**Background**

We sell robots from a catalogue to system integrators and factories. They ask for a floor-mounted six-axis jointed arm to load machines and stack heavy parts. It works beside machine tools, among chips and coolant spray, at 0 to 45 °C. Our existing control cabinet will drive it.

**Goals**

- Carry 45 kg, with the load's centre up to 150 mm in front of the tool face and 120 mm off the last axis, in any pose.
- Reach 1870 mm from the first axis to the wrist centre, and turn at least 300° about the base.
- Move the first three axes at 130°/s or more and the wrist axes at 200°/s or more.
- Enter a machine opening 250 mm square with the whole forearm, wrist straight, and with no cable outside the forearm to snag.
- Keep its position when the power is off. The back-up cells must be changeable with the arm on its anchors.
- Take a main cable harness that is built and tested on a bench and replaced as a unit.

**Constraints**

- 400 arms a year, at a middle price: cost counts, but less than uptime.
- At most 300 kg, for a common workshop hoist.
- Feet within a 420 mm square floor plate, on M16 anchors.
- Tool face to ISO 9409-1-80-6-M8.
- Cabinet supply: three-phase 400 V. Its leads end in two size 16B heavy-duty connectors, one for power and brakes, one for encoders.
- Protection to IP65.
- A holding brake on every axis. Hard stops behind the travel limits of the first three axes, able to hold the drives' full torque.
- We have machining, sheet-metal, painting and assembly departments, and regular suppliers of castings, forgings, mouldings, gears, electronics and standard parts.

---

**What 45 kg asks of six axes**

1. The worst pose is the arm stretched level. The load's centre lies 133 + 150 mm out and 120 mm aside, so 307 mm from the wrist centre and 2.03 m from the shoulder axis J2. The load gives 45 × 9.81 × 2.03 = 896 N m. About 110 kg of arm, centred some 0.79 m out, adds 850. J2 must hold about 1750 N m.
2. By the same sum J3 holds about 760 N m, J4 and J5 140, and J6 45 × 9.81 × 0.12 = 53.

**Links and the shoulder without a balancer**

3. The shoulder stands 150 mm ahead of J1, the upper arm is 805 long, and the forearm runs 900 forward from an offset of 168. Stretched, that is 150 + 805 + 915 = 1870 mm.
4. A spring balancer could halve J2's holding torque. It would not reduce the torque for accelerating the load, and it adds pivots to service. A 1860 N m cycloidal reducer carries the whole load, so there is no balancer.
5. The upper arm is one-sided: it bolts to both reducer outputs from outside, and the motors sit coaxially on the far side. Fifteen M10 on a 156 mm circle hold 15 × 50 kN × 0.1 × 78 mm = 5850 N m by friction, against J2's 4000 peak.

**Drives for the three large axes**

6. Torque is motor × ratio × 0.8 for losses, capped by the reducer.
   - J1: 14.3 × 127.5 × 0.8 = 1460 N m, rated 1450.
   - J2: 14.3 × 156 × 0.8 = 1780. The 7.7 N m motor would give only 960.
   - J3: 7.7 × 141 × 0.8 = 870, rated 860.
7. A coaxial J1 motor would block the middle and push the cables outside the waist. The motor therefore stands 114 mm aside and drives a hollow reducer through a 34:118 gear pair. A fixed tube of 49 mm bore takes the harness up the middle.
8. The J1 reducer's own bearing carries the joint. It is bought for 5500 N m of tilt, against an estimated 2050 at rest and 4500 at J2's peak.

**A forearm that passes a 250 mm opening**

9. The wrist motors could sit behind the elbow and drive through nested shafts. That takes weight off the forearm, but needs two long shafts with bearings through J4 and a gear corner for J5 as well as J6. I put the J5 and J6 motors inside the forearm and use belts. The motors' weight costs J2 (2.9 × 1.50 + 1.6 × 1.41) × 9.81 = 65 N m.
10. The J5 motor is 124 long and lies across the 134 mm between the walls. With the belts under side covers, the forearm is 209 wide.
11. The J4 strain-wave gear carries only torque. A crossed-roller ring carries the forearm: 51 kN × 62 mm = 3160 N m static, against about 530 at rest and 1800 at J3's peak.
12. J5's gear sits in the far cheek. Its 126 mm flange already fills the 125 mm height of the fork. J6's belt drives a shaft on the J5 axis, and a mitre pair turns the corner to the J6 gear. Bending J5 also turns this train, so the controller corrects J6.
13. Seven M8 on hardened washers join the wrist to J5. At 23 kN each and a friction of 0.1 they hold 7 × 23 × 0.1 × 36 = 580 N m, against a 398 peak.

**Iron near the floor, aluminium far out**

14. J2 has 30 N m in hand, which is 2.3 kg at 1.35 m. Iron weighs 2.6 times as much as aluminium, so an iron forearm would overload J2. Elbow, fork, side covers and wrist are A356. The base is grey iron; turret and upper arm are ductile iron.

**Stops against the drives' full torque**

15. J1: a pin under the turret meets a padded dog at ±170.7°. At 2450 N m it takes 15.4 kN, 15 mm from its root: about 410 MPa in the 18 mm shank, so it is quenched and tempered 42CrMo4, which yields at about 750.
16. J2: peak torque plus arm weight is 5750 N m, or 40 kN on one 28 mm stud. At 12.5 mm from the root that is about 230 MPa, which C45 takes, as it yields at about 305.

**Wires across moving joints**

17. The motors' leads twist through J1 over about 0.75 m, between a clip in the base and the turret. A conduit then bows past J2, runs inside the upper arm and arches over J3. Four leads pass J4 in a tube of 26 bore and twist over about 0.55 m.
18. A slit grommet, split clamps and an entry plate that stays on the harness let it go in with its plugs fitted. The J5 and J6 leads part at couplers under the elbow's back cover.
19. Two cells on a board behind the connector plate keep the encoders counting. The model has the board, but not the cells and their holders yet. Slack in the leads lets the plate be drawn out to the rear.

**Making 400 a year**

- Large housings: sand cast. Iron cannot be die cast, and for the aluminium ones the tools would not pay back. This asks for 1.2° of draft, cored rooms and 3 mm of stock on most machined seats. Both J5 bores in the fork are finished in one clamping.
- Round pieces: turned, with fits cut together where they must run true.
- J1 gears: hobbed, induction hardened, then ground on their seats or bore.
- Pulleys: 7075, turned and grooved.
- Motor plates, connector plate, bottom cover, bracket and stop dog: laser cut. Motor plates have slots to tension the belts.
- Back cover, entry plate and conduit clamp: milled. Gaskets: die cut, 1 mm squeezed to 0.8.
- Bought: motors with brakes and encoders, reducers, bearings, belts, mitre gears, seals, connectors and screws.

**Assembly and service**

1. Press tube and locating pin into the base; add the stop dog.
2. Screw the J1 reducer into the turret, set it on the base and drive the carrier screws from below.
3. Fit the J1 and J2 drives, then the upper arm.
4. Build the elbow on a bench and screw it to the arm.
5. Fit sleeve and fork, the J5 gear, the wrist, and the trunnion from outside.
6. Fit the wrist motors, tension the belts, lay in the harness and close the covers.
7. Grease, test earth and brakes, and zero each axis on its marks, notches or pin hole.

**Check against the brief**

The model below still lacks two changes that this list calls for: deeper stop seats in a stronger iron, and absorbers on stops that can bear their force. No arm is released before both are in.

- 45 kg in any pose: to be tested. Held against rated, on estimated masses: J2 1750/1780, J3 760/860, J4 140/150, J5 140/185, J6 53/70 N m. J2's margin is under 2 %, so the first arm must be weighed.
- Reach: met, 1870 mm. Base turn: met, 340°, of which the absorbers may take 40°.
- Speed: met with a light load; the slowest large axis is geared for 150°/s, the slowest wrist axis for 240°/s. Lifting the full load at full stretch at 130°/s takes 1750 × 2.27 / 0.8 = 5.0 kW from J2's 3 kW motor, which it can give only briefly: how long and how often has to be worked out from its torque curve, then tested.
- Forearm opening: met, 209 mm, no cable outside.
- Mass: estimated at 255 to 270 kg; to be weighed.
- Feet: met, 378 mm square, eight holes for M16 anchors. Connectors: met, two of size 16B. Supply: the motors are for 400 V; whether the cabinet's drives give their peaks, 30 A on J1 and J2 and 20 A on J3, must be checked before release.
- Tool face: met. Bolt circle, 50 mm pilot bore, dowel and the outside of 100 mm follow the standard. A 96 mm flange would save about 70 g, but a tool that centres on the outside would not fit it.
- Cells changed on the anchors, harness as a unit: provided for; to be tested.
- IP65 and 0 to 45 °C: to be tested. Servo ratings commonly end at 40 °C. If the maker's figure for 45 °C gives J2 less than 1750 N m, it needs a larger motor.
- Brakes: met, one in each motor. That they hold the full load with the power off is to be tested.
- Stops: met on J1. Missed on J2 and at both ends of J3, which share one stud: the studs hold, but their seats in the cast arm yield. J2's presses on the mouth of its 21 mm deep seat with 40 000 / (28 × 21) × (4 + 6 × 12.5 / 21) = 515 MPa, J3's with about 380, and common ductile iron yields at 250 to 320. All three seats must be deeper: J2's at least 36 mm, which brings them to 241 MPa, and J3's about 29. 241 is too close to 250, so the arm's iron must be a grade that yields at 320. With 6 mm of iron under them, J2's then reach 10 mm into the conduit's way, so the conduit and its lower holder have to be laid out anew, and the seats are then to be tested. At J3's upper end the stop lies roughly 19° beyond the limit; clearance up to there is to be tested.
- Stops hit at full speed: not safe yet. The urethane does not absorb a loaded arm at full speed; the controller must act first, and a stop that was hit hard is replaced. Should the controller fail, the arm could break through, so J1 to J3 need crushable absorbers, and a pin, dog, studs, seats and stop blocks that bear their force, all sized and tested for 45 kg at full speed; they cost travel, of which J1 can spare 20° at each end.
- Price: not costed; that must be done before release.
- Uptime: not shown. The lives of reducers, bearings, belts and twisting leads have to be calculated for a machine-loading duty.

Trade-offs I accept:

- J3's full peak could put up to 500 N m on J5, above its 398, so the controller limits J3 to about 80 % with full load. With the load held out to the side, J4 and J6 may need a lower limit, which has to be set by calculation before release and tested.
- The elbow drum's heavy rims and the fork's crotch may hold shrinkage voids; this stays open until the first castings are cut open, and feeders or chills are changed where voids show.

design.py (build123d, millimetres) builds the pieces and their assembly, and ends with product, the parts list, where each made piece names the folder of its shop programs. Its other words: bodies: what moves as one, the first standing still; joins: how the copies of a body hold; joints: a tree, each at 0 in the pose drawn; couples: gears, screws, belts and cables; cables: drawn only; order: each copy with the way it comes from, and how far; show: about six seconds of the product at work; stands: false if it is held, hung or bolted down; mounted: what a wall, door or bench holds; in_place: wound, tied or threaded where it sits; yearly: how many are made in a year; spec: the ratings, loads, sizes and flows of such a product; drives: what moves each axis; tools: tool points with their payload; unit: two parts of one bought reducer or screw. Part 1 of 5:

FILE: design.py
"""1870: six-axis general-purpose arm, 45 kg payload, 1870 mm reach."""
import math
from functools import cache
from typing import NamedTuple

from build123d import *


# ---------------------------------------------------------------- axes and links
SHOULDER_X, SHOULDER_Z = 150, 505
UPPER_ARM, ELBOW_OFFSET, FOREARM, HAND = 805, 168, 900, 133
LEAN = 10.5

FLOOR = Location()
SHOULDER = Pos(SHOULDER_X, 0, SHOULDER_Z)
ARM = SHOULDER * Rot(0, -LEAN, 0)
ELBOW = ARM * Pos(0, 0, UPPER_ARM)
FORE = ELBOW * Pos(0, 0, ELBOW_OFFSET)
WRIST = FORE * Pos(FOREARM, 0, 0)

# ---------------------------------------------------------------- shop sizes
DRAFT = 1.2  # on the flat sides of the castings
STOCK, LEAD_IN = 3, 0.5
SLOPE = math.tan(math.radians(DRAFT))
HOUSING_FIT = 0.02  # H7: onto a housing's bore, so that the bearing's outer ring slides in
GASKET, GASKET_GAP = 1, 0.8  # free and squeezed
O_CORD, O_WIDTH, O_DEPTH = 2, 2.6, 1.6  # O-ring, and its step round a pilot
PITCH = {3: 0.5, 4: 0.7, 5: 0.8, 6: 1, 8: 1.25, 10: 1.5, 12: 1.75}
CLEARANCE = {3: 3.4, 4: 4.5, 5: 5.5, 6: 6.6, 8: 9, 10: 11, 12: 13.5}
HEAD = {3: (5.5, 2.5), 4: (7, 3), 5: (8.5, 4), 6: (10, 5), 8: (13, 6), 10: (16, 8), 12: (18, 10)}  # ISO 4762: across, key
COUNTERBORE = {3: 6.5, 4: 8, 5: 10, 6: 11, 8: 15, 10: 18, 12: 20}
WAY = {"+X": (1, 0, 0), "-X": (-1, 0, 0), "+Y": (0, 1, 0), "-Y": (0, -1, 0), "+Z": (0, 0, 1), "-Z": (0, 0, -1)}
SUB = Mode.SUBTRACT


def polar(radius, angle, centre=(0, 0)):
    return centre[0] + radius * math.cos(math.radians(angle)), centre[1] + radius * math.sin(math.radians(angle))


def circle_of(count, diameter, start=0.0, centre=(0, 0)):
    return [polar(diameter / 2, start + 360 * k / count, centre) for k in range(count)]


def corners(u, v, centre=(0, 0)):
    return [(centre[0] + a * u, centre[1] + b * v) for a, b in ((1, 1), (-1, 1), (-1, -1), (1, -1))]


def span(u0, u1, v0, v1):
    return [(u0, v0), (u1, v0), (u1, v1), (u0, v1)]


def spot(way, level, at=(0, 0)):
    """A point on a plane across an axis; at is (y, z), (x, z) or (x, y)."""
    return Vector(*at[:"XYZ".index(way[1])], level, *at["XYZ".index(way[1]):])


def facing(way, level, at=(0, 0)):
    """A place whose z points along way; its x is the link's x, or y where way is along x."""
    return Plane(spot(way, level, at), x_dir=(0, 1, 0) if way[1] == "X" else (1, 0, 0), z_dir=WAY[way]).location


def side(y):
    """A sketch plane in x and z."""
    return Plane.XZ.offset(-y)


def point_in(frame, point):
    return Vector(*(round(v, 6) for v in (frame * Pos(point)).position))


def way_in(frame, way):
    return Vector(*(round(v, 9) for v in (frame * Pos(way)).position - frame.position))


def outline(plane, points, radius=0.0):
    with BuildSketch(plane) as sketch:
        with BuildLine():
            Polyline(*points, close=True)
        make_face()
        if radius:
            fillet(sketch.vertices(), radius)
    return sketch.sketch


def disc(plane, radius, at=(0, 0)):
    with BuildSketch(plane) as sketch:
        with Locations(at):
            Circle(radius)
    return sketch.sketch


def drafted(sketch, *reaches):
    """Extrudes a sketch on the parting plane y = 0 to each y, with draft."""
    for y in reaches:
        extrude(sketch, amount=abs(y), dir=(0, math.copysign(1, y), 0), taper=DRAFT)


def prism(way, start, end, points, radius=0.0, mode=Mode.ADD):
    plane = {"X": Plane.YZ.offset(start), "Y": side(start), "Z": Plane.XY.offset(start)}[way]
    extrude(outline(plane, points, radius), amount=abs(end - start), dir=Vector(WAY["+" + way]) * math.copysign(1, end - start), mode=mode)


def rod(way, start, end, radius, at=(0, 0), end_radius=None, mode=Mode.ADD):
    """A cylinder or cone along an axis."""
    with Locations(facing(("+" if end > start else "-") + way, (start + end) / 2, at)):
        if end_radius is None:
            Cylinder(radius, abs(end - start), mode=mode)
        else:
            Cone(radius, end_radius, abs(end - start), mode=mode)


def spun(points):
    """A solid about z through (radius, z)."""
    with BuildPart() as part:
        revolve(outline(Plane.XZ, points), Axis.Z)
    return part.part


class Round(NamedTuple):
    """A stepped round piece about z: (diameter, up to z) outside and inside, with its edges chamfered."""
    start: float
    outside: list
    inside: list = ()
    edge: float = LEAD_IN

    def wall(self, steps, sign):
        points, z = [], self.start
        for k, (d, to) in enumerate(steps):
            r, below, above = d / 2, steps[k - 1][0] / 2 if k else None, steps[k + 1][0] / 2 if k + 1 < len(steps) else None
            low, high = (0 if not d else self.edge if other is None else max(min(self.edge, sign * (r - other) / 2), 0) for other in (below, above))
            points += [(r - sign * low, z), (r, z + low)] if low else [(r, z)]
            points += [(r, to - high), (r - sign * high, to)] if high else [(r, to)]
            z = to
        return points

    def turn(self):
        inside = self.wall(self.inside or [(0, self.outside[-1][1])], -1)
        revolve(outline(Plane.XZ, self.wall(self.outside, 1) + inside[::-1]), Axis.Z)


class Holes(NamedTuple):
    """Holes from the points at, against out. kind: drill, blind, ream, tap or tap through; seat: (diameter, height) of a counterbore above."""
    name: str
    at: list
    out: Vector
    d: float
    depth: float
    kind: str = "drill"
    seat: tuple = ()
    fine: float = 0

    @property
    def pitch(self):
        return self.fine or PITCH[self.d]

    @property
    def core(self):
        return round(self.d - self.pitch + 0.001, 1)

    @property
    def drilled(self):
        return self.depth + 2.5 * self.pitch

    def within(self, place, frame=FLOOR):
        move = place.inverse() * frame
        return self._replace(at=[point_in(move, p) for p in self.at], out=way_in(move, self.out))

    def threads(self):
        return [{"male": False, "d": self.d, "pitch": self.pitch, "from": list(p), "to": list(p - self.out * self.depth)} for p in self.at]

    def cut(self):
        r, over = self.d / 2, self.seat[1] if self.seat else 0.2
        top = [(0, over), (self.seat[0] / 2, over), (self.seat[0] / 2, 0), (r, 0)] if self.seat else [(0, over), (r, over)]
        if self.kind == "tap":
            tip = [(self.core / 2, -self.depth), (self.core / 2, -self.drilled), (0, -self.drilled - 0.18 * self.core)]
        elif self.kind == "ream":
            tip = [(r - 0.1, -self.depth), (r - 0.1, -self.depth - 1), (0, -self.depth - 1 - 0.18 * self.d)]
        else:
            tip = [(0, -self.depth - 0.18 * self.d * (self.kind == "blind"))]
        tool = spun([*top, (r, -self.depth), *tip])
        with Locations(*(Plane(p, z_dir=self.out) for p in self.at)):
            add(tool, mode=SUB)


def holes(name, way, level, points, d, depth, kind="drill", seat=(), fine=0):
    return Holes(name, [spot(way, level, p) for p in points], Vector(WAY[way]), d, depth, kind, seat, fine)


class Bore(NamedTuple):
    """Steps (diameter, depth) below a level; depth 0 faces it. The diameters in fits are H7 and have a lead-in.
    behind: the hole through which it is cut from the back; bored: its fit comes through from the other side, and only gets a lead-in here."""
    name: str
    way: str
    level: float
    at: tuple
    steps: list
    fits: tuple = ()
    over: float = 5
    behind: float = 0
    bored: bool = False

    def cut(self):
        points, z = [(0, self.over)], self.over
        for d, depth in self.steps:
            top = min(z, 0)
            if d in self.fits:
                points += [(d / 2 + LEAD_IN, z)] * (z > 0) + [(d / 2 + LEAD_IN, top), (d / 2, top - LEAD_IN)]
            else:
                points.append((d / 2, z))
            points.append((d / 2, z := -depth))
        tool = spun([*points, (0, z)])
        with Locations(facing(self.way, self.level, self.at)):
            add(tool, mode=SUB)


class RingSeat(NamedTuple):
    """The groove in a face for an O-ring of that bore."""
    name: str
    way: str
    level: float
    at: tuple
    bore: float

    def cut(self):
        tool = spun(span(self.bore / 2, self.bore / 2 + O_WIDTH, -O_DEPTH, 0.2))
        with Locations(facing(self.way, self.level, self.at)):
            add(tool, mode=SUB)


class Groove(NamedTuple):
    """A groove about z, turned down to the diameter d in a shaft."""
    name: str
    shaft: float
    d: float
    start: float
    wide: float

    def cut(self):
        add(spun(span(self.d / 2, self.shaft / 2 + 1, self.start, self.start + self.wide)), mode=SUB)


class Spigot(NamedTuple):
    """A round boss, milled from outside down to a shoulder of diameter wide."""
    name: str
    way: str
    level: float
    at: tuple
    d: float
    high: float
    wide: float

    def cut(self):
        tool = spun([(self.d / 2, 0), (self.wide / 2, 0), (self.wide / 2, self.high + 5), (0, self.high + 5), (0, self.high), (self.d / 2 - LEAD_IN, self.high), (self.d / 2, self.high - LEAD_IN)])
        with Locations(facing(self.way, self.level, self.at)):
            add(tool, mode=SUB)


class Recess(NamedTuple):
    """A ring-shaped pocket between two diameters."""
    name: str
    way: str
    level: float
    at: tuple
    inner: float
    outer: float
    depth: float

    def cut(self):
        tool = spun(span(self.inner / 2, self.outer / 2, -self.depth, 0.2))
        with Locations(facing(self.way, self.level, self.at)):
            add(tool, mode=SUB)


class Flat(NamedTuple):
    """A milled face: all inside the outline is taken off, from over above the level."""
    name: str
    way: str
    level: float
    points: list
    radius: float = 0
    over: float = 6
    tilt: Location = FLOOR

    def cut(self):
        with BuildPart() as tool:
            prism(self.way[1], self.level, self.level + self.over * sum(WAY[self.way]), self.points, self.radius)
        add(tool.part.moved(self.tilt), mode=SUB)


NOTCH = 3  # at its zero, a blade 3 thick drops into the notches on both sides of a joint


def zero_notch(way, floor, start, end, over=6):
    """A slot from start to end, which lie in line with an axis."""
    (u0, u1), (v0, v1) = (sorted(pair) for pair in zip(start, end))
    return Flat("Zero notch", way, floor, span(u0 - NOTCH / 2, u1 + NOTCH / 2, v0 - NOTCH / 2, v1 + NOTCH / 2), NOTCH / 2 - 0.01, over)


SCREWS = {}  # the places of all cap screws, by size, length and whether their heads are painted
WASHERS, WASHER_BORE, WASHER_D, WASHER_THICK = [], 8.4, 15, 1.6  # ISO 7092, hardened: the aluminium under one bears 25 kN


def screw_name(size, length, painted):
    return f"{'Painted screw' if painted else 'Screw'} M{size}x{length}"


class Screws:
    """A set of ISO 4762 screws in a link's frame: the heads face way and bear at level head, the thread starts at level joint."""

    def __init__(self, name, size, length, frame, way, head, joint, points, painted=False, washers=False):
        self.name, self.size, self.length, self.frame, self.way, self.head, self.joint, self.points = name, size, length, frame, way, head, joint, points
        self.grip, self.out = abs(head - joint), way_in(frame, WAY[way])
        places = SCREWS.setdefault((size, length, painted), [])
        self.names = [f"{screw_name(size, length, painted)}-{len(places) + k + 1}" for k in range(len(points))]
        places += [frame * facing(way, head, p) for p in points]
        self.seat = head - sum(WAY[way]) * WASHER_THICK * washers
        self.washers = [f"Washer M8-{len(WASHERS) + k + 1}" for k in range(len(points) * washers)]
        WASHERS.extend(frame * facing(way, self.seat, p) for p in points if washers)

    def clear(self, place, sunk=0.0):
        seat = (WASHER_D + 0.5 if self.washers else COUNTERBORE[self.size], sunk) if sunk else ()
        return holes(self.name, self.way, self.seat, self.points, CLEARANCE[self.size], abs(self.seat - self.joint) + 0.2, seat=seat).within(place, self.frame)

    def tapped(self, place, through=0.0):
        depth = through + 0.2 if through else self.length - self.grip + 1.6 * PITCH[self.size]
        return holes(self.name, self.way, self.joint, self.points, self.size, depth, "tap through" if through else "tap").within(place, self.frame)


class Dowel(NamedTuple):
    """A pin across a joint, half of it on each side of level: an ISO 2338 dowel, or a diamond pin where the pilot beside it is a close fit."""
    d: float
    length: float
    frame: Location
    way: str
    level: float
    at: tuple

    def hole(self, place, sign):
        return holes("Dowel hole", sign + self.way, self.level, [self.at], self.d, self.length / 2 + 0.5, "ream").within(place, self.frame)

    def place(self):
        return self.frame * facing("+" + self.way, self.level - self.length / 2, self.at)

    def aimed(self, sign):
        """The place of a diamond pin: z runs toward its head, and x away from the pilot's axis."""
        way = sign + self.way
        start = spot(way, self.level, self.at) - Vector(WAY[way]) * self.length / 2
        return self.frame * Plane(start, x_dir=spot(way, 0, self.at), z_dir=WAY[way]).location


def machine(cuts):
    for each in cuts:
        each.cut()


# ---------------------------------------------------------------- bought drives, catalogue sizes
class Motor(NamedTuple):
    """AC servo motor; z = 0 is the flange, and the shaft points to +z."""
    frame: float
    length: float
    flange: float
    pilot: float
    pilot_high: float
    circle: float
    screw: int
    shaft: float
    shaft_long: float
    key: float
    key_top: float
    cap: float = 0  # a round encoder cap

    def bolts(self, centre):
        return circle_of(4, self.circle, 45, centre)

    @property
    def brake_at(self):
        return -round(0.6 * self.length)

    @property
    def encoder_at(self):
        return -round(0.8 * self.length)


MOTOR_3KW = Motor(130, 191, 12, 110, 5, 145, 8, 22, 55, 8, 14)
MOTOR_2KW = MOTOR_3KW._replace(length=154)
MOTOR_750W = Motor(80, 124, 7, 70, 3, 90, 5, 19, 35, 6, 12, 58)
MOTOR_400W = Motor(60, 112, 7, 50, 3, 70, 4, 14, 35, 5, 9, 50)


class Reducer(NamedTuple):
    """z = 0 is the output face, and the input is toward +z. Diameters, and the z at which each part begins or ends."""
    output: float
    nose: float
    nose_at: float
    flange: float
    flange_at: float
    seat_at: float
    pilot: float
    length: float
    ratio: float


J1_REDUCER = Reducer(200, 228, 8, 284, 50, 65, 228, 77, 36.75)
J2_REDUCER = Reducer(180, 204, 10, 250, 35, 53, 190, 98, 156)
J3_REDUCER = Reducer(122, 150, 8, 189, 30, 48, 156, 72, 141)
J4_REDUCER = Reducer(110, 118, 12, 142, 18, 31, 115, 39, 80)
J5_REDUCER = Reducer(90, 114, 4, 126, 7, 39, 80, 45, 100)
J6_REDUCER = Reducer(84, 92, 1, 110, 11, 21, 76, 38, 80)

# ---------------------------------------------------------------- J1, inside
J1_FACE, J1_MOTOR_FACE, J1_GEAR_Z = 199, 345, 291
J1_SEAT = J1_FACE + J1_REDUCER.seat_at
J1_PILOT, J1_OUTPUT_PILOT = J1_REDUCER.pilot + 0.08, J1_REDUCER.output + 0.08  # the case settles in line with the wheel's bearing before its screws are tightened
MODULE, WHEEL_TEETH, PINION_TEETH, BACKLASH = 1.5, 118, 34, 0.1
J1_MOTOR_ANGLE = 84
J1_MOTOR_AT = polar(MODULE * (WHEEL_TEETH + PINION_TEETH) / 2, J1_MOTOR_ANGLE)
J1_TUBE, J1_TUBE_BORE, J1_TUBE_FLANGE, J1_TUBE_Z, J1_TUBE_TOP = 55, 49, 66, J1_FACE - 10, 329
J1_GUIDE, J1_BUSH, J1_BUSH_FLANGE, J1_BUSH_SEAT = 50, 58, 67, 333  # the harness is clamped and sealed on the turret, and hangs free below
J1_BEARING, J1_BEARING_Z, J1_SEAL = (70, 90, 10), 310, (J1_TUBE, 72, 8)
END_FLOAT, J1_OUTPUT_CIRCLE = 1, 168  # the reducer locates the wheel, and the wheel's bearing floats in the turret
J1_UNIT = facing("+Z", J1_FACE)
J1_MOTOR = facing("-Z", J1_MOTOR_FACE, J1_MOTOR_AT) * Rot(0, 0, -90)
J1_PINION = facing("+Z", J1_GEAR_Z - 1, J1_MOTOR_AT) * Rot(0, 0, 90)
J1_WHEEL_TURN = Rot(0, 0, J1_MOTOR_ANGLE + 180 / WHEEL_TEETH + (J1_MOTOR_ANGLE - 90) * PINION_TEETH / WHEEL_TEETH)  # in mesh with the pinion
J1_WHEEL, J1_INPUT = facing("+Z", J1_GEAR_Z) * J1_WHEEL_TURN, J1_UNIT * J1_WHEEL_TURN
J1_OUTPUT_SCREWS = Screws("J1 output screws", 12, 35, FLOOR, "-Z", J1_FACE - 20, J1_FACE, circle_of(9, J1_OUTPUT_CIRCLE, 25))
J1_CASE_SCREWS = Screws("J1 case screws", 10, 30, FLOOR, "-Z", J1_FACE + J1_REDUCER.flange_at, J1_SEAT, circle_of(12, 262, J1_MOTOR_ANGLE + 15))
J1_MOTOR_SCREWS = Screws("J1 motor screws", 8, 25, FLOOR, "+Z", J1_MOTOR_FACE + MOTOR_3KW.flange, J1_MOTOR_FACE, MOTOR_3KW.bolts(J1_MOTOR_AT))
J1_WHEEL_SCREWS = Screws("Wheel screws", 6, 16, J1_WHEEL, "+Z", 8, 0, circle_of(6, 104))
J1_DOWEL = Dowel(10, 20, FLOOR, "Z", J1_FACE, polar(J1_OUTPUT_CIRCLE / 2, 5))

# ---------------------------------------------------------------- J2, inside
J2_AT, J2_FACE, J2_FLOOR, J2_MOTOR_FACE = (SHOULDER_X, SHOULDER_Z), -127, -9, 14
J2_SEAT = J2_FACE + J2_REDUCER.seat_at
J2_UNIT, J2_OUTPUT = SHOULDER * facing("+Y", J2_FACE), ARM * facing("+Y", J2_FACE)
J2_MOTOR = SHOULDER * facing("-Y", J2_MOTOR_FACE) * Rot(0, 0, -90)
J2_OUTPUT_SCREWS = Screws("J2 output screws", 10, 35, ARM, "-Y", J2_FACE - 18, J2_FACE, [polar(78, 270 + 20 * k) for k in range(18) if k % 6], painted=True)
J2_CASE_SCREWS = Screws("J2 case screws", 10, 35, SHOULDER, "-Y", J2_FACE + J2_REDUCER.flange_at, J2_SEAT, circle_of(16, 228), painted=True)
J2_MOTOR_SCREWS = Screws("J2 motor screws", 8, 25, SHOULDER, "+Y", J2_MOTOR_FACE + MOTOR_3KW.flange, J2_MOTOR_FACE, MOTOR_3KW.bolts((0, 0)))
J2_DOWEL = Dowel(10, 20, ARM, "Y", J2_FACE, (0, -78))
CARRIER_RING = 40  # the O-ring that shuts a carrier's bore

# ---------------------------------------------------------------- J3, inside
J3_FACE, J3_FLOOR, J3_MOTOR_FACE = -98, 29, 52
J3_SEAT = J3_FACE + J3_REDUCER.seat_at
J3_UNIT = ELBOW * facing("+Y", J3_FACE)
J3_MOTOR = ELBOW * facing("-Y", J3_MOTOR_FACE) * Rot(0, 0, 180)
J3_OUTPUT_SCREWS = Screws("J3 output screws", 8, 30, ELBOW, "-Y", J3_FACE - 14, J3_FACE,
                          [polar(r, group + way * a) for group in (30, 150, 270) for r, a in ((48, 11), (48, 33), (32, 17)) for way in (-1, 1)], painted=True)
J3_CASE_SCREWS = Screws("J3 case screws", 8, 30, ELBOW, "-Y", J3_FACE + J3_REDUCER.flange_at, J3_SEAT, circle_of(16, 172, 11.25))
J3_MOTOR_SCREWS = Screws("J3 motor screws", 8, 25, ELBOW, "+Y", J3_MOTOR_FACE + MOTOR_2KW.flange, J3_MOTOR_FACE, MOTOR_2KW.bolts((0, 0)))
J3_DOWEL = Dowel(10, 20, ELBOW, "Y", J3_FACE, (0, 46))
DRAW_SEAT = 12  # from a draw screw's head to the motor shaft's end
J2_DRAW_SCREW = Screws("J2 draw screw", 6, 25, J2_MOTOR, "+Z", MOTOR_3KW.shaft_long + DRAW_SEAT, MOTOR_3KW.shaft_long, [(0, 0)])
J3_DRAW_SCREW = Screws("J3 draw screw", 6, 25, J3_MOTOR, "+Z", MOTOR_2KW.shaft_long + DRAW_SEAT, MOTOR_2KW.shaft_long, [(0, 0)])

# ---------------------------------------------------------------- belts (5M) and wrist drives
BELT_PITCH, BELT_WIDE, J6_BELT_WIDE, BELT_BACK, PITCH_LINE = 5, 12, 10, 1.7, 0.57
SMALL_TEETH, LARGE_TEETH, BELT_IN, PULLEY_RIM, PULLEY_HUB = 24, 36, 2, 1.5, 10.5
PULLEY_WIDE, J6_PULLEY_WIDE, INPUT_BORE, INPUT_HUB = BELT_WIDE + 2 * BELT_IN, J6_BELT_WIDE + 2 * BELT_IN, 33, 50
GROOVE_DEEP, GROOVE_ROOT, GROOVE_FLANK, GROOVE_TIP = 2.16, 1.56, 6, 0.48  # ISO 13050 H5M: depth, root radius, flank angle, tip radius
PLATE, SLOT_TRAVEL = 5, 4


def pulley_diameter(teeth):
    return round(teeth * BELT_PITCH / math.pi - 2 * PITCH_LINE, 2)


def centres(belt, teeth_1, teeth_2):
    """The centre distance that a belt of that pitch length gives."""
    free, step = belt - BELT_PITCH * (teeth_1 + teeth_2) / 2, BELT_PITCH * (teeth_2 - teeth_1) / math.pi
    return round((free + math.sqrt(free ** 2 - 2 * step ** 2)) / 4, 1)


J4_BELT, J5_BELT, J6_BELT = 260, 600, 760
J4_CENTRES, J5_CENTRES, J6_CENTRES = centres(J4_BELT, SMALL_TEETH, LARGE_TEETH), centres(J5_BELT, SMALL_TEETH, LARGE_TEETH), centres(J6_BELT, SMALL_TEETH, SMALL_TEETH)

J4_FACE, J4_INPUT, J4_MOTOR_FACE, J4_PLATE_HALF, J4_BELT_WAY = 236, 195, 150, 42, 64  # the belt slips out between the plate's lugs
# A crossed-roller ring carries the forearm: 530 N m at rest and 1800 at J3's peak, against 3150 static. The reducer takes only the torque.
J4_BEARING, J4_BEARING_RACE, J4_SEAL, J4_SPIGOT = (80, 165, 22), (114, 124, 134), (165, 180, 8), 5
J4_HUB_FROM, J4_BEARING_TO = J4_FACE - J4_REDUCER.flange_at, J4_FACE + J4_BEARING[2]
J4_SEAT = J4_FACE - J4_REDUCER.seat_at
J4_UNIT = FORE * facing("-X", J4_FACE)
J4_MOTOR = FORE * facing("+X", J4_MOTOR_FACE, (0, -J4_CENTRES)) * Rot(0, 0, 90)
J4_PULLEY = FORE * facing("-X", J4_INPUT)
J4_CASE_SCREWS = Screws("J4 case screws", 6, 35, FORE, "+X", J4_FACE - 7, J4_SEAT, circle_of(10, 130, 18))
J4_BEARING_SCREWS = Screws("J4 bearing screws", 5, 30, FORE, "+X", J4_BEARING_TO - 5.5, J4_FACE, circle_of(10, 148))
# Ten M8 on hardened washers keep the sleeve on the ring up to 3300 N m, and a pin from the sleeve through the ring backs their friction
J4_OUTPUT_CIRCLE, J4_PIN_SHANK, J4_PIN_LONG = 97, 14, 45
J4_OUTPUT_SCREWS = Screws("J4 output screws", 8, 50, FORE, "+X", J4_BEARING_TO + 17, J4_FACE, circle_of(10, J4_OUTPUT_CIRCLE), washers=True)
J4_DOWEL = Dowel(6, J4_PIN_LONG, FORE, "X", J4_BEARING_TO + J4_PIN_SHANK - J4_PIN_LONG / 2, (0, J4_OUTPUT_CIRCLE / 2))
J4_MOTOR_SCREWS = Screws("J4 motor screws", 5, 12, J4_MOTOR, "-Z", -MOTOR_750W.flange, 0, MOTOR_750W.bolts((0, 0)))
J4_PLATE_SCREWS = Screws("J4 plate screws", 5, 16, FORE, "-X", J4_MOTOR_FACE, J4_MOTOR_FACE + PLATE, corners(36.5, 7, (0, 2)))
J4_PULLEY_SCREWS = Screws("Pulley screws", 3, 30, J4_PULLEY, "+Z", PULLEY_HUB + PULLEY_WIDE - 3.5, 0, circle_of(6, 42))
SLEEVE_FROM, SLEEVE_TO, SLEEVE_SEAM, SLEEVE_D, SLEEVE_SPIGOT, J4_TUBE, J4_TUBE_BORE = 218, 285, 282, 185, 150, 32, 26
SLEEVE = FORE * facing("+X", 0)
J4_LEADS = [((4, 5), 6), ((-4, 5), 5), ((-4, -4), 6), ((4, -4), 5)]  # place in the tube, diameter
FORK_SCREWS = Screws("Fork screws", 8, 30, FORE, "+X", SLEEVE_TO + 14 + WASHER_THICK, SLEEVE_TO, [polar(46, 18 + 36 * k) for k in range(10) if k % 5 != 2], washers=True)
FORK_DOWEL = Dowel(8, 16, FORE, "X", SLEEVE_TO, (0, 66))

CHEEK_IN, CHEEK_OUT, J5_PLATE_SEAT, J6_PLATE_SEAT, J5_BELT_Y, J6_BELT_Y = 61, 74, 60, 56, 78.5, 77  # the pulleys run 3 or more clear of the covers
J5_FACE, J6_FACE, BODY_NEAR = 24, 109, -49  # the wrist slides in beside the near cheek, and then across onto its pilot
J5_SEAT, J6_SEAT = J5_FACE + J5_REDUCER.seat_at, J6_FACE - J6_REDUCER.seat_at
J5_UNIT, J6_UNIT = WRIST * facing("+Y", J5_FACE), WRIST * facing("-X", J6_FACE)
J5_MOTOR = WRIST * facing("+Y", J5_PLATE_SEAT, (-J5_CENTRES, 0)) * Rot(0, 0, -90)
J6_MOTOR = WRIST * facing("-Y", -J6_PLATE_SEAT, (-J6_CENTRES, 0)) * Rot(0, 0, -90)
J5_AXIS = WRIST * facing("+Y", 0)  # z runs out through the far cheek
J5_SLOTS, J6_SLOTS, PLATE_HALF = (52, 32), (42, 32), 44
J5_CASE_HOLES, J5_OUTPUT_CIRCLE = circle_of(16, 98, 78.75), 72
J5_CASE_SCREWS = Screws("J5 case screws", 6, 16, WRIST, "+Y", J5_SEAT + 4.5, J5_SEAT, J5_CASE_HOLES[1:])
J5_CASE_DOWEL = Dowel(6, 16, WRIST, "Y", J5_SEAT, J5_CASE_HOLES[0])
# Seven M8 on hardened washers run through the wrist and hold 580 N m by friction; a diamond pin keeps its zero
J5_OUTPUT_SCREWS = Screws("J5 output screws", 8, 60, WRIST, "-Y", J5_FACE - 48, J5_FACE, circle_of(9, J5_OUTPUT_CIRCLE, 20)[1:-1], washers=True)
J5_OUTPUT_DOWEL = Dowel(8, 16, WRIST, "Y", J5_FACE, polar(J5_OUTPUT_CIRCLE / 2, 120))
J5_MOTOR_SCREWS = Screws("J5 motor screws", 5, 12, J5_MOTOR, "-Z", -MOTOR_750W.flange, 0, MOTOR_750W.bolts((0, 0)))
J6_MOTOR_SCREWS = Screws("J6 motor screws", 4, 12, J6_MOTOR, "-Z", -MOTOR_400W.flange, 0, MOTOR_400W.bolts((0, 0)))
J5_PLATE_SCREWS = Screws("J5 plate screws", 5, 16, WRIST, "+Y", J5_PLATE_SEAT + PLATE, J5_PLATE_SEAT, corners(*J5_SLOTS, (-J5_CENTRES, 0)))
J6_PLATE_SCREWS = Screws("J6 plate screws", 5, 16, WRIST, "-Y", -J6_PLATE_SEAT - PLATE, -J6_PLATE_SEAT, corners(*J6_SLOTS, (-J6_CENTRES, 0)))
CHEEK_BEARING, SHAFT_BEARING, SHAFT_SEAL, FLANGE_SEAL = (75, 95, 10), (15, 32, 9), (15, 28, 7), (85, 100, 9)
# The cheek bearing lies between the trunnion's shoulder and a snap ring, and its outer ring floats in a plain bore
CHEEK_BEARING_AT, SNAP_RING = CHEEK_IN + 2, (73.6, 79.2, 1.5)  # SW 75: groove, outside, thickness
# J5's input shaft carries generator and pulley on two ball bearings: one floats in the reducer's output, and one is located in a cap behind a lip seal
J5_BEARINGS_AT, J5_GENERATOR_TO, J5_SEAL, J5_CAP_PILOT, J5_CAP_TO, CIRCLIP = (32, 65), 52, (20, 30, 7), 52, 77, (33.7, 1.2)  # DIN 472: groove, thickness
J5_END, J5_SEAL_AT, J5_BEARING_TO = J5_FACE + J5_REDUCER.length, J5_BEARINGS_AT[1] - 1, J5_BEARINGS_AT[1] + SHAFT_BEARING[2]
J5_BORE, J5_KEY, J5_KEY_AT, J5_KEY_TOP, J5_WASHER_AT, J5_WASHER = 12, (4, 4, 12), 82, 7.5, 91.5, (15, 1.2)
J5_SHAFT_SCREWS = Screws("Generator screws", 3, 10, J5_AXIS, "+Z", J5_GENERATOR_TO + 3, J5_GENERATOR_TO, J4_PULLEY_SCREWS.points)
J5_CAP_SCREWS = Screws("Cap screws", 4, 10, J5_AXIS, "+Z", J5_CAP_TO - 4.5, J5_END, circle_of(4, 66, 45))
J5_PULLEY_SCREW = Screws("Pulley screw", 4, 10, J5_AXIS, "+Z", J5_WASHER_AT + J5_WASHER[1], J5_WASHER_AT - 0.5, [(0, 0)])  # it draws the pulley against the bearing, whose inner ring slides on, and clamps that to the shaft's shoulder
MITRE_TEETH, MITRE_TOE, MITRE_BACK, MITRE_BORE, MITRE_HUB = 20, 11, 28, 10, 25
SHIM, END_WASHER, GEAR_KEY, GEAR_KEY_AT, GEAR_KEY_TOP = 0.5, 1, (3, 3, 10), 21, 6.2  # the shims are picked to set the mesh
TRUNNION_SPIGOT, TRUNNION_IN, TRUNNION_OUT = 48, 30, 76
CROSS = WRIST * facing("-Y", 0)  # z runs out through the near cheek
NOSE = WRIST * facing("+X", 0)  # z runs out through the tool flange
MITRES = [CROSS, NOSE * Rot(0, 0, 180 / MITRE_TEETH)]
J6_INPUT = MITRES[1] * facing("-Z", J6_FACE)
GEAR_SCREWS = [Screws("Gear screw", 4, 10, place, "-Z", MITRE_TOE - END_WASHER, MITRE_TOE + 0.5, [(0, 0)]) for place in MITRES]  # each draws its gear against shim and shoulder
TRUNNION_SCREWS = Screws("Trunnion screws", 4, 30, WRIST, "-Y", BODY_NEAR - 21, BODY_NEAR, circle_of(9, 64))
J6_CASE_SCREWS = Screws("J6 case screws", 4, 16, WRIST, "+X", J6_FACE - J6_REDUCER.flange_at, J6_SEAT, circle_of(12, 102, 15))
FLANGE_SCREWS = Screws("Flange screws", 6, 25, WRIST, "+X", HAND - 7, J6_FACE, [polar(36, a) for a in (30, 150, 210, 330)])
FLANGE_DOWEL = Dowel(6, 16, WRIST, "X", J6_FACE, (0, -36))
PLUG, PLUG_PITCH, PLUG_SEAT = 10, 1, 16  # DIN 908 M10x1 grease plugs
DRAIN, DRAIN_PITCH, DRAIN_SEAT = 20, 1.5, 28  # DIN 908 M20x1.5
PLUG_LONG, DRAIN_LONG = 8, 14
ACCESS, ACCESS_PITCH, ACCESS_LONG = 18, 1.5, 10  # DIN 906 M18x1.5 plugs in the ways for a driver or gauge


def plug_hole(way, level, at, deep, over=6):
    """The way to the grease, and the plug's thread and seat."""
    return [holes("Grease way", way, level, [at], PLUG - PLUG_PITCH, deep), holes("Grease plug", way, level, [at], PLUG, PLUG_LONG + 2, "tap", (PLUG_SEAT, over), PLUG_PITCH)]


def sealed(diameter, level=0.0):
    """The O-ring's step round a pilot or a passage."""
    return diameter + 2 * O_WIDTH, level + O_DEPTH


# ---------------------------------------------------------------- base
FOOT, FOOT_FROM, FOOT_HIGH, FOOT_PLATE, PLATE_LOW, PLATE_HIGH = 189, 112, 24, 163, 7, 27
ANCHORS, ANCHOR_HOLE, FLOOR_DOWELS = corners(132, 173) + corners(170, 153), 18, [(146, -151), (-146, 151)]  # M16 anchors
DRUM_LOW, DRUM_TOP, DRUM_HIGH, DRUM_WALL, BASE_CEILING = 156.5, 152, 195, 12, J1_FACE - 23
NECK, NECK_INSIDE, NECK_HIGH = 131.5, 118, 235
CARRIER_BOSS, TROUGH = 107, J1_FACE + 1
BOX_REAR, BOX_HALF, BOX_WINDOW = -213, 102, span(-76, 76, 36, 172)
BLOCK_FRONT, BLOCK_HALF, DOG_LOW, DOG_HIGH, DOG_FOOT = -183, 45, 208, 233, 10
DOG_KEY = (10, 12)  # half width and depth of the slot that takes the dog's shear
EARTH_PAD, EARTH_FACE, EARTH_SIGN = span(-194, -158, 64, 91), -105, (-173, 118)
DRAIN_TURN, DRAIN_Z = 15, 173
J1_GREASE, GREASE_WAY, J1_FACE_RING = polar(87, DRAIN_TURN - 90), 6, 190
EARTH_SEAT, LUG_THICK, LOCK_THICK = BASE_CEILING + 1.5, 1, 0.6
EARTH_SCREW = Screws("Inner earth screw", 5, 8, FLOOR, "-Z", EARTH_SEAT - LUG_THICK - LOCK_THICK, EARTH_SEAT, [(-104, 48)])  # on a bare seat
HARNESS_SEAT = 76  # a clip under a rib takes the leads' twist off the connectors
HARNESS_SCREW = Screws("Harness clip screw", 5, 8, Rot(0, 0, 45), "-Z", HARNESS_SEAT - 2, HARNESS_SEAT, [(0, 126)])
DRAIN_PLACE = Rot(0, 0, DRAIN_TURN) * facing("-Y", -DRUM_TOP, (0, DRAIN_Z))
MARK_WIDE, MARK_HIGH, MARK_THICK, MARK_HOLES = 24, 14, 5, 7
BASE_MARK, TURRET_MARK = facing("+X", 149, (0, 186)), facing("+X", 175, (0, 247))
BASE_MARK_SCREWS, TURRET_MARK_SCREWS = (Screws("Zero mark screws", 3, 6, place, "+Z", 2, 0, [(-MARK_HOLES, 0), (MARK_HOLES, 0)]) for place in (BASE_MARK, TURRET_MARK))
DOG_SCREWS = Screws("Stop dog screws", 8, 30, FLOOR, "-X", BLOCK_FRONT - 21, BLOCK_FRONT, [(y, (DOG_LOW + DOG_HIGH) / 2) for y in (-27, 27)])
PANEL_THICK, PANEL_SIZE = 4, (94, 84)
PANEL = facing("-X", BOX_REAR - GASKET_GAP, (0, 104))  # x runs to +y and y downward
PANEL_SCREWS = Screws("Connector plate screws", 5, 12, PANEL, "+Z", PANEL_THICK, -GASKET_GAP, corners(84, 74.5) + [(0, 75.5), (0, -75.5), (84, 0), (-84, 0)])
BOTTOM_RADIUS, BOTTOM_THICK, BOTTOM_SEAT = 157, 2, PLATE_LOW + 1.5
BOTTOM = facing("-Z", BOTTOM_SEAT - GASKET_GAP)
BOTTOM_SCREWS = Screws("Bottom cover screws", 4, 10, BOTTOM, "+Z", BOTTOM_THICK, -GASKET_GAP, circle_of(8, 305, 22.5))
J1_LEADS = [((0, -10), 29), ((5.5, 13), 9), ((-15.5, 13), 6), ((-5.5, 13), 9), ((15.5, 13), 6)]  # place in the turret's bush, diameter


@cache
def base_core():
    """The room in drum and box, open at the bottom and the rear."""
    with BuildPart() as core:
        rod("Z", PLATE_LOW - 30, BASE_CEILING, DRUM_LOW - DRUM_WALL + 1, end_radius=DRUM_TOP - DRUM_WALL)
        fillet(core.edges().group_by(Axis.Z)[-1], 8)
        prism("X", BOX_REAR + 15, -80, span(-BOX_HALF + 13, BOX_HALF - 13, 22, BASE_CEILING - 1), 8)
        prism("X", BOX_REAR - 30, -180, BOX_WINDOW, 6)
        rod("Z", BASE_CEILING - 5, NECK_HIGH + 20, J1_TUBE_BORE / 2 - 2)
        with Locations(Rot(0, 0, DRAIN_TURN)):
            with Locations((0, -114, DRAIN_Z + 2)):
                Box(17, 82, 21, mode=SUB)  # rib round the grease way
            with Locations(facing("-Y", -136, (0, DRAIN_Z))):
                Cylinder(17, 32, mode=SUB)
        add(extrude(outline(Plane.XY.offset(HARNESS_SEAT - 2), span(-6, 6, 119, DRUM_LOW), 5), amount=BASE_CEILING, dir=(0, 0, 1), mode=Mode.PRIVATE).moved(HARNESS_SCREW.frame), mode=SUB)
    return core.part


@cache
def base_skin():
    quarter = [(FOOT_PLATE, FOOT_FROM - 28), (FOOT, FOOT_FROM), (FOOT, FOOT), (FOOT_FROM, FOOT), (FOOT_FROM - 28, FOOT_PLATE)]
    feet = [[polar(math.hypot(*p), math.degrees(math.atan2(p[1], p[0])) + 90 * k) for p in quarter] for k in range(4)]
    parting = Plane.XY.offset(PLATE_LOW)
    with BuildPart() as base:
        extrude(outline(parting, [p for foot in feet for p in foot], 21), amount=PLATE_HIGH - PLATE_LOW, taper=DRAFT)
        for sx, sy in corners(1, 1):
            pad = [(sx * x, sy * y) for x, y in ((FOOT - 1, FOOT_FROM + 1), (FOOT - 1, FOOT - 1), (FOOT_FROM + 1, FOOT - 1), (76, 150), (150, 76))]
            extrude(outline(parting, pad, 21), amount=PLATE_LOW + STOCK, dir=(0, 0, -1), taper=3)
        with BuildSketch(Plane.XZ) as drum:
            with BuildLine():
                Polyline((0, PLATE_LOW), (DRUM_LOW + 0.5, PLATE_LOW), (DRUM_TOP, DRUM_HIGH), (NECK, DRUM_HIGH), (NECK - 1, NECK_HIGH + STOCK), (NECK_INSIDE + 1, NECK_HIGH + STOCK),
                         (NECK_INSIDE, TROUGH), (CARRIER_BOSS + 2, TROUGH), (CARRIER_BOSS, J1_FACE + 4 + STOCK), (0, J1_FACE + 4 + STOCK), close=True)
            make_face()
            for level, radius in ((DRUM_HIGH, 4.5), (TROUGH, 3)):
                fillet([v for v in drum.vertices() if abs(v.Y - level) < 0.1], radius)
        revolve(axis=Axis.Z)
        extrude(outline(parting, span(BOX_REAR - 6, -90, -BOX_HALF, BOX_HALF), 4), amount=DRUM_HIGH - PLATE_LOW, taper=DRAFT)
        with BuildPart() as block:
            extrude(outline(Plane.XY.offset(DRUM_HIGH - 4), span(BOX_REAR - 1.8, BLOCK_FRONT + 4, -BLOCK_HALF, BLOCK_HALF), 4), amount=NECK_HIGH - DRUM_HIGH + 3, taper=DRAFT)
            fillet(block.edges().group_by(Axis.Z)[-1], 2.5)
        prism("Y", -90, EARTH_FACE - 1.5, EARTH_PAD, 3)
    return base.part


@cache
def base_casting():
    with BuildPart() as base:
        add(base_skin())
        add(base_core(), mode=SUB)
    return base.part

def base_cuts():
    return [
        Flat("Feet", "-Z", 0, corners(FOOT + 80, FOOT + 80)),
        Bore("Seat of the bottom cover", "-Z", BOTTOM_SEAT, (0, 0), [(2 * BOTTOM_RADIUS + 2, 0)], over=3),
        BOTTOM_SCREWS.tapped(FLOOR), J1_OUTPUT_SCREWS.clear(FLOOR, 5), EARTH_SCREW.tapped(FLOOR)._replace(seat=(16, 3)), HARNESS_SCREW.tapped(FLOOR)._replace(seat=(20, 3)),
        *(Flat("Top of a foot", "+Z", FOOT_HIGH, [(sx * x, sy * y) for x, y in ((114, 205), (114, 140), (134, 120), (205, 120), (205, 205))], 11) for sx, sy in corners(1, 1)),
        Bore("Neck", "+Z", NECK_HIGH, (0, 0), [(2 * NECK + 6, 0)]),
        Bore("J1 carrier seat", "+Z", J1_FACE + 4, (0, 0), [(2 * CARRIER_BOSS + 6, 0), (J1_OUTPUT_PILOT, 4), sealed(J1_TUBE_FLANGE, 4), (J1_TUBE_FLANGE, J1_FACE + 4 - J1_TUBE_Z), (J1_GUIDE, J1_FACE + 5 - BASE_CEILING)],
             (J1_OUTPUT_PILOT, J1_TUBE_FLANGE)),
        Flat("Seat of the stop dog", "+Z", DOG_LOW, span(BLOCK_FRONT, BLOCK_FRONT + 26, -BLOCK_HALF - 14, BLOCK_HALF + 14), 11, 40),
        Flat("Seat of the dog's key", "+Z", DOG_LOW, span(BLOCK_FRONT - DOG_KEY[1], BLOCK_FRONT + 8, -DOG_KEY[0], DOG_KEY[0]), 5, 40),
        holes("Anchor holes", "-Z", 0, ANCHORS, ANCHOR_HOLE, PLATE_HIGH + 1),
        holes("Floor dowel holes", "-Z", 0, FLOOR_DOWELS, 10, PLATE_HIGH + 1, "ream"),
        holes("Clamping holes", "+Z", J1_FACE + 4 + STOCK, circle_of(4, 94, DRAIN_TURN + 45), 8, J1_FACE + 8 - BASE_CEILING),
        J1_DOWEL.hole(FLOOR, "+"), RingSeat("J1 carrier's O-ring", "+Z", J1_FACE, (0, 0), J1_FACE_RING),
        holes("Weep hole", "+Y", NECK, [(0, TROUGH + 3)], 5, 17),  # drains the trough round the reducer
        holes("Grease way", "+Z", J1_FACE - O_DEPTH, [J1_GREASE], GREASE_WAY, J1_FACE - O_DEPTH - DRAIN_Z, "blind", sealed(GREASE_WAY, 0.2)),
        Flat("Rear face", "-X", BOX_REAR, span(-BOX_HALF - 80, BOX_HALF + 80, -40, NECK_HIGH + 40), over=8),
        PANEL_SCREWS.tapped(FLOOR), DOG_SCREWS.clear(FLOOR, 10),
        Flat("Earth pad", "-Y", EARTH_FACE, span(-204, -152, 58, 97), over=2),
        holes("Earth screws", "-Y", EARTH_FACE, [(-188, 77), (-164, 77)], 5, 9, "tap"),
        Bore("Seat of the earth label", "-Y", -98.5, EARTH_SIGN, [(26, 0)]),
        Flat("Seat of the zero mark", "+Z", BASE_MARK.position.Z - MARK_HIGH / 2 - 1, span(BASE_MARK.position.X, BASE_MARK.position.X + 21, -45, 45), over=DRUM_HIGH - 175),
        BASE_MARK_SCREWS.tapped(FLOOR),
        holes("Grease drain", "+Z", 0, [(0, 0)], DRAIN, DRAIN_LONG + 2.5, "tap", (DRAIN_SEAT, 3), DRAIN_PITCH).within(FLOOR, DRAIN_PLACE),
        holes("Grease drain, way", "+Z", -20, [(0, 0)], 8, 48, "blind").within(FLOOR, DRAIN_PLACE)]


def make_base():
    with BuildPart() as base:
        add(base_casting())
        machine(base_cuts())
    return base.part


# ---------------------------------------------------------------- turret
SKIRT, SKIRT_LOW, SKIRT_HIGH, DECK, DECK_RADIUS, CABLE_BOSS, CABLE_BOSS_TOP = 150, 237, 262, 323, 127, 52, 346
HOUSING, HOUSING_NEAR, HOUSING_FAR, WEB_NEAR = 132, -73, 12, -10
NOSE_FAR, NOSE_NEAR = [(272, 422), (229, 345), (172, 295), (60, 256)], [(251, 424), (183, 347), (125, 303), (40, 268)]
REAR_FOOT, REAR_KNEE = (-117, 300), (19, 571)
WINDOW = span(-42, 47, DECK - 10, 425)
LUG_X, LUG_Z, LUG_FACE = 61, 264, 177  # four transport lugs stand round the centre of gravity
DECK_PAD = span(-50, -5, DECK - 8, DECK + 3.5)
STOP_PIN_X, STOP_PIN_SHANK, STOP_PIN_SUNK, STOP_BLOCK_END = 161, 18, 40, -120
STOP_BLOCKS, STOP_BLOCK_RADII, STOP_BLOCK_HALF, STOP_BLOCK_CORNER = (215, 270), (118, 158), 13.5, 4
BUTTRESS, BUTTRESS_END = 24, -99  # on the rear flank of each J2 stop block; it runs out short of the studs' ends
CLIP_SCREW = Screws("Cable clip screw", 5, 8, FLOOR, "+Y", HOUSING_FAR + 4, HOUSING_FAR + 2, [(88, 408)])
# The top of the cable boss is a split clamp: it squeezes the conduit, a rib lies in the conduit's corrugation, and its underside holds the bush down
CLAMP_SEAT, CLAMP_D, CLAMP_HALF, CLAMP_RIB, CLAMP_EDGE, LEAD_SLOT = 336, 96, 41, (26, 1.6), 1, (21, 5.5)
CLAMP_SCREWS = Screws("Clamp screws", 5, 12, FLOOR, "+Z", CLAMP_SEAT + 4.5, CLAMP_SEAT, [(way * 30, 28) for way in (1, -1)])
CLOSING_SCREWS = Screws("Closing screws", 3, 10, FLOOR, "-X", -4, 0, [(y, (CLAMP_SEAT + CABLE_BOSS_TOP) / 2) for y in (-32, 38)])
J1_PLUGS = [("+Z", DECK - 1, (-78, 34)), ("+Z", J1_MOTOR_FACE + 4.5, (64, 30))]  # DIN 906 taper plugs
J2_FILL, J2_VENT = ("+Z", SHOULDER_Z + HOUSING - 2, (SHOULDER_X - 10, -32)), ("+Y", J2_MOTOR_FACE, (SHOULDER_X + 78, SHOULDER_Z))


def turret_profile(y, shrink, nose):
    """Side view of the upright: the sloping back, the housing, and the nose that sweeps down to the skirt."""
    radius = HOUSING - shrink
    back, front = polar(radius, 122, J2_AT), polar(radius, 0, J2_AT)
    with BuildSketch(side(y)) as sketch:
        with BuildLine():
            ThreePointArc(back, polar(radius, 60, J2_AT), front)
            Spline(front, *nose)
            Polyline(nose[-1], (-40, nose[-1][1]), *((x + 1.1 * shrink, z) for x, z in (REAR_FOOT, REAR_KNEE)), back)
        make_face()
    return sketch.sketch


def clamp_plan(z, radius, start, end):
    """A disc between two flats."""
    with BuildSketch(Plane.XY.offset(z)) as sketch:
        Circle(radius)
        add(outline(Plane.XY, span(start, end, -2 * radius, 2 * radius)), mode=Mode.INTERSECT)
    return sketch.sketch


def stop_block(y, angle, buttress=0.0):
    """The section of a J2 stop block at y, less its draft from the parting."""
    (inner, outer), draft = STOP_BLOCK_RADII, abs(y) * SLOPE
    section = span(inner + draft, outer - draft, draft - STOP_BLOCK_HALF - buttress, STOP_BLOCK_HALF - draft)
    return outline(side(y), [polar(math.hypot(r, t), angle + math.degrees(math.atan2(t, r)), J2_AT) for r, t in section], STOP_BLOCK_CORNER - draft)


@cache
def turret_cores():
    """The gear room over J1 and the room of the J2 reducer, with their prints."""
    with BuildPart() as gears:
        low, roof, case, pilot = SKIRT_LOW - STOCK, J1_BEARING_Z - 1, J1_REDUCER.flange / 2 - 2, J1_REDUCER.pilot / 2 - STOCK
        add(spun([(0, low - 30), (SKIRT + 30, low - 30), (SKIRT + 30, low), (case, low), (case, J1_SEAT - STOCK), (pilot, J1_SEAT - STOCK), (pilot, J1_SEAT + 17), (96, J1_SEAT + 22),
                  (96, roof - 4), (92, roof), (42, roof), (42, roof + 8), (26, roof + 12), (26, CABLE_BOSS_TOP), (0, CABLE_BOSS_TOP)]))
        extrude(clamp_plan(CLAMP_SEAT + 2, CABLE_BOSS + 1, -CLAMP_HALF - 1, CLAMP_HALF + 1), amount=30, dir=(0, 0, 1))
    with BuildPart() as shoulder:
        rod("Y", J2_SEAT - 35, J2_SEAT + 14, J2_REDUCER.pilot / 2 - STOCK, J2_AT)
        rod("Y", J2_SEAT + 14, J2_FLOOR, J2_REDUCER.pilot / 2 + 3, J2_AT)
        fillet(shoulder.edges().group_by(Axis.Y)[-1], 8)
        rod("Y", J2_FLOOR - 10, J2_MOTOR_FACE + 30, MOTOR_3KW.pilot / 2 - STOCK, J2_AT)
    return gears.part, shoulder.part


@cache
def turret_skin():
    with BuildPart() as sweep_of_nose:
        middle = turret_profile(0, 0, NOSE_FAR)
        loft([middle, turret_profile(-150, 3.5, NOSE_NEAR)], ruled=True)
        loft([middle, turret_profile(HOUSING_FAR, 0.4, [(x - 0.4, z + 0.4) for x, z in NOSE_FAR])], ruled=True)
    with BuildPart() as upright:
        add(sweep_of_nose.part)
        prism("Y", HOUSING_NEAR, -200, span(-200, 400, 200, 700), mode=SUB)
        prism("Z", 200, DECK - 12, corners(400, 200), mode=SUB)
        with BuildSketch(side(HOUSING_NEAR - 1)) as recess:
            with BuildLine():
                Polyline((-111, 280), (4, 510), (200, 500), (243, 424), (196, 358), (110, 280), close=True)
            make_face()
            with Locations(J2_AT):
                Circle(HOUSING - 3, mode=SUB)
            fillet([v for v in recess.vertices() if v.Y > 300], 6)
        extrude(recess.sketch, amount=WEB_NEAR - HOUSING_NEAR + 1, dir=(0, 1, 0), taper=2, mode=SUB)
        for y in (WEB_NEAR - 20, HOUSING_FAR + 1):
            loft([outline(side(0), WINDOW, 24), outline(side(y), [(x + math.copysign(y / 25, x), z + abs(y) / 25) for x, z in WINDOW], 24)], ruled=True, mode=SUB)
    with BuildPart() as deck:
        for z, swell in ((SKIRT_HIGH - 10, 24), (DECK + 6, -2)):
            with BuildSketch(Plane.XY.offset(z)):
                with BuildLine():
                    Spline((-40, -106 - swell), (40, -126 - swell), (120, -121 - swell), (180, -99 - swell), (240, -55 - swell))
                    Polyline((240, -55 - swell), (240, HOUSING_FAR + 5), (-40, HOUSING_FAR + 5), (-40, -106 - swell))
                make_face()
        loft(ruled=True)
        add(sweep_of_nose.part, mode=Mode.INTERSECT)
        add(spun([(0, SKIRT_LOW - STOCK), (SKIRT, SKIRT_LOW - STOCK), (SKIRT, SKIRT_HIGH), (DECK_RADIUS - 2, DECK + 6), (0, DECK + 6)]))
        prism("X", -200, 300, [(-200, DECK - 200 * SLOPE), (0, DECK), (200, DECK - 200 * SLOPE), (200, 400), (-200, 400)], mode=SUB)
    with BuildPart() as boss:
        top = CLAMP_SEAT + STOCK
        rod("Z", DECK - 10, top + 0.5, CABLE_BOSS, end_radius=CABLE_BOSS - 1)
        fillet(boss.edges().group_by(Axis.Z)[-1], 4)
        prism("X", -70, 70, [(-70, top - 70 * SLOPE), (0, top), (70, top - 70 * SLOPE), (70, top + 2), (-70, top + 2)], mode=SUB)
    with BuildPart() as turret:
        add([deck.part, upright.part, boss.part])
        rod("Y", 0, J2_SEAT - STOCK, 129, J2_AT, 127)
        rod("Y", 0, J2_MOTOR_FACE + STOCK, 92, J2_AT, 91)
        rod("Y", 0, CLIP_SCREW.joint + 2, 10, CLIP_SCREW.points[0], 9)
        x, y = J1_MOTOR_AT
        drafted(outline(side(0), span(x - 71, x + 71, J1_MOTOR_FACE - 28, J1_MOTOR_FACE + 5.5), 6), y + 66)  # motor pad
        drafted(outline(side(0), span(x - 44, x + 44, J1_GEAR_Z - 16, DECK + 14), 16), y + 42)  # round the pinion
        drafted(outline(side(0), DECK_PAD, 1), -100)
        for x, way in corners(LUG_X, 1):
            extrude(outline(side(100 * way), corners(20.5, 14.5, (x, LUG_Z)), 4), amount=LUG_FACE - 100 + 2, dir=(0, way, 0), taper=DRAFT)
        for angle in STOP_BLOCKS:
            drafted(stop_block(0, angle), STOP_BLOCK_END)
            drafted(stop_block(0, angle, BUTTRESS), J2_SEAT, HOUSING_FAR - 1)
            loft([stop_block(J2_SEAT, angle, BUTTRESS), stop_block(BUTTRESS_END, angle)], ruled=True)
        with BuildSketch(Plane.XY.offset(SKIRT_LOW - STOCK)):  # column of the stop pin
            SlotCenterPoint((STOP_PIN_X - 20, 0), (STOP_PIN_X, 0), 26)
        extrude(amount=76)
        drafted(outline(side(0), span(SKIRT - 6, TURRET_MARK.position.X + 2.5, SKIRT_LOW - STOCK + 0.5, TURRET_MARK.position.Z + 8), 2), -15, 15)  # its collar
    return turret.part


@cache
def turret_casting():
    with BuildPart() as turret:
        add(turret_skin())
        add(turret_cores(), mode=SUB)
    return turret.part


def turret_cuts():
    seat = J1_SEAT - SKIRT_LOW
    x, y = J1_MOTOR_AT
    return [
        Bore("J1 case seat", "-Z", SKIRT_LOW, (0, 0), [(2 * STOP_PIN_X + 38, 0), (J1_REDUCER.flange + 2, seat), sealed(J1_REDUCER.pilot, seat), (J1_PILOT, seat + 14)], (J1_PILOT,)),
        Bore("Bearing and seal seats", "-Z", J1_BEARING_Z, (0, 0), [(J1_BEARING[1] + 4, 0), (J1_BEARING[1] + HOUSING_FIT, J1_BEARING[2] + END_FLOAT),
                                                                   (J1_SEAL[1], J1_BEARING[2] + 2 + J1_SEAL[2]), (J1_BUSH, CLAMP_SEAT + STOCK - J1_BEARING_Z)], (J1_BEARING[1] + HOUSING_FIT, J1_SEAL[1]), 2),
        Bore("Seat of the cable bush", "+Z", J1_BUSH_SEAT, (0, 0), [(J1_BUSH_FLANGE + 1, 0)], over=STOCK + 1, behind=J1_BUSH),
        Bore("Seat of the conduit clamp", "+Z", CLAMP_SEAT, (0, 0), [(CLAMP_D + 1, 0)], over=STOCK + 1, behind=J1_BUSH), CLAMP_SCREWS.tapped(FLOOR),
        J1_CASE_SCREWS.tapped(FLOOR), holes("Stop pin", "-Z", SKIRT_LOW, [(STOP_PIN_X, 0)], STOP_PIN_SHANK, STOP_PIN_SUNK + 1, "ream"),
        Bore("J2 case seat", "-Y", J2_SEAT, J2_AT, [(260, 0), sealed(J2_REDUCER.pilot), (J2_REDUCER.pilot, 15)], (J2_REDUCER.pilot,), J2_SEAT - STOP_BLOCK_END + 1),
        Bore("J2 motor pilot", "-Y", J2_FLOOR, J2_AT, [(MOTOR_3KW.pilot, J2_MOTOR_FACE + 1 - J2_FLOOR)], (MOTOR_3KW.pilot,), 1), J2_CASE_SCREWS.tapped(FLOOR),
        *(Flat("Lugs", way, y, corners(LUG_X + 30, 22, (0, LUG_Z))) for way, y in (("-Y", -LUG_FACE), ("+Y", LUG_FACE))),
        *(holes("Transport threads", way, y, [(-LUG_X, LUG_Z), (LUG_X, LUG_Z)], 12, 20, "tap") for way, y in (("-Y", -LUG_FACE), ("+Y", LUG_FACE))),
        zero_notch("-Y", STOP_BLOCK_END + 2, (SHOULDER_X, SHOULDER_Z - 126), (SHOULDER_X, SHOULDER_Z - 140)),  # J2, with the arm upright
        Bore("J2 motor seat", "+Y", J2_MOTOR_FACE, J2_AT, [(188, 0), sealed(MOTOR_3KW.pilot), (MOTOR_3KW.pilot, 6)], (MOTOR_3KW.pilot,), bored=True),
        J2_MOTOR_SCREWS.tapped(FLOOR), *plug_hole(*J2_VENT, 24, 0.2),
        Bore("Seat of the cable clip", "+Y", CLIP_SCREW.joint, CLIP_SCREW.points[0], [(24, 0)]), CLIP_SCREW.tapped(FLOOR),
        Flat("J1 motor pad", "+Z", J1_MOTOR_FACE, span(x - 84, x + 84, y - 70, y + 80), 11, 8),
        *(holes("J1 grease hole", way, level + 1, [at], PLUG, level + 3 - J1_BEARING_Z, "tap through", fine=PLUG_PITCH) for way, level, at in J1_PLUGS),
        Bore("J1 motor seat", "+Z", J1_MOTOR_FACE, J1_MOTOR_AT, [sealed(MOTOR_3KW.pilot), (MOTOR_3KW.pilot, 6), (58, J1_MOTOR_FACE - J1_GEAR_Z + 2)], (MOTOR_3KW.pilot,), 0.5),
        J1_MOTOR_SCREWS.tapped(FLOOR), *plug_hole(*J2_FILL, 38),
        Flat("Seat of the zero mark", "+X", TURRET_MARK.position.X, corners(22, 14, (0, TURRET_MARK.position.Z)), 7), TURRET_MARK_SCREWS.tapped(FLOOR)]


def make_turret():
    with BuildPart() as turret:
        add(turret_casting())
        machine(turret_cuts())
    return turret.part


def clamp_sketch(way):
    return clamp_plan(CLAMP_SEAT, CLAMP_D / 2, *sorted((0, way * CLAMP_HALF)))


def clamp_cuts(way):
    (conduit, d), ((_, row), _) = J1_LEADS[:2]
    high, fixing = CABLE_BOSS_TOP - CLAMP_SEAT, CLAMP_SCREWS.clear(FLOOR, 6)
    grip = (d - SQUEEZE, (high - CLAMP_RIB[1]) / 2)
    return [Bore("Conduit", "+Z", CABLE_BOSS_TOP, conduit, [grip, (CLAMP_RIB[0], high + 0.5)], over=0.5), Bore("Conduit", "-Z", CLAMP_SEAT, conduit, [grip], over=0.5),
            Flat("Way of the leads", "+Z", CLAMP_SEAT - 0.5, corners(*LEAD_SLOT, (0, row)), LEAD_SLOT[1] - 0.1, high + 1),
            fixing._replace(at=[p for p in fixing.at if p.X * way > 0]), CLOSING_SCREWS.tapped(FLOOR) if way > 0 else CLOSING_SCREWS.clear(FLOOR, CLAMP_HALF)]


def clamp_half(way):
    with BuildPart() as half:
        extrude(clamp_sketch(way), amount=CABLE_BOSS_TOP - CLAMP_SEAT, dir=(0, 0, 1))
        chamfer(half.edges().group_by(Axis.Z)[-1], CLAMP_EDGE)
        machine(clamp_cuts(way))
    return half.part


def make_front_conduit_clamp():
    return clamp_half(1)


def make_rear_conduit_clamp():
    return clamp_half(-1)
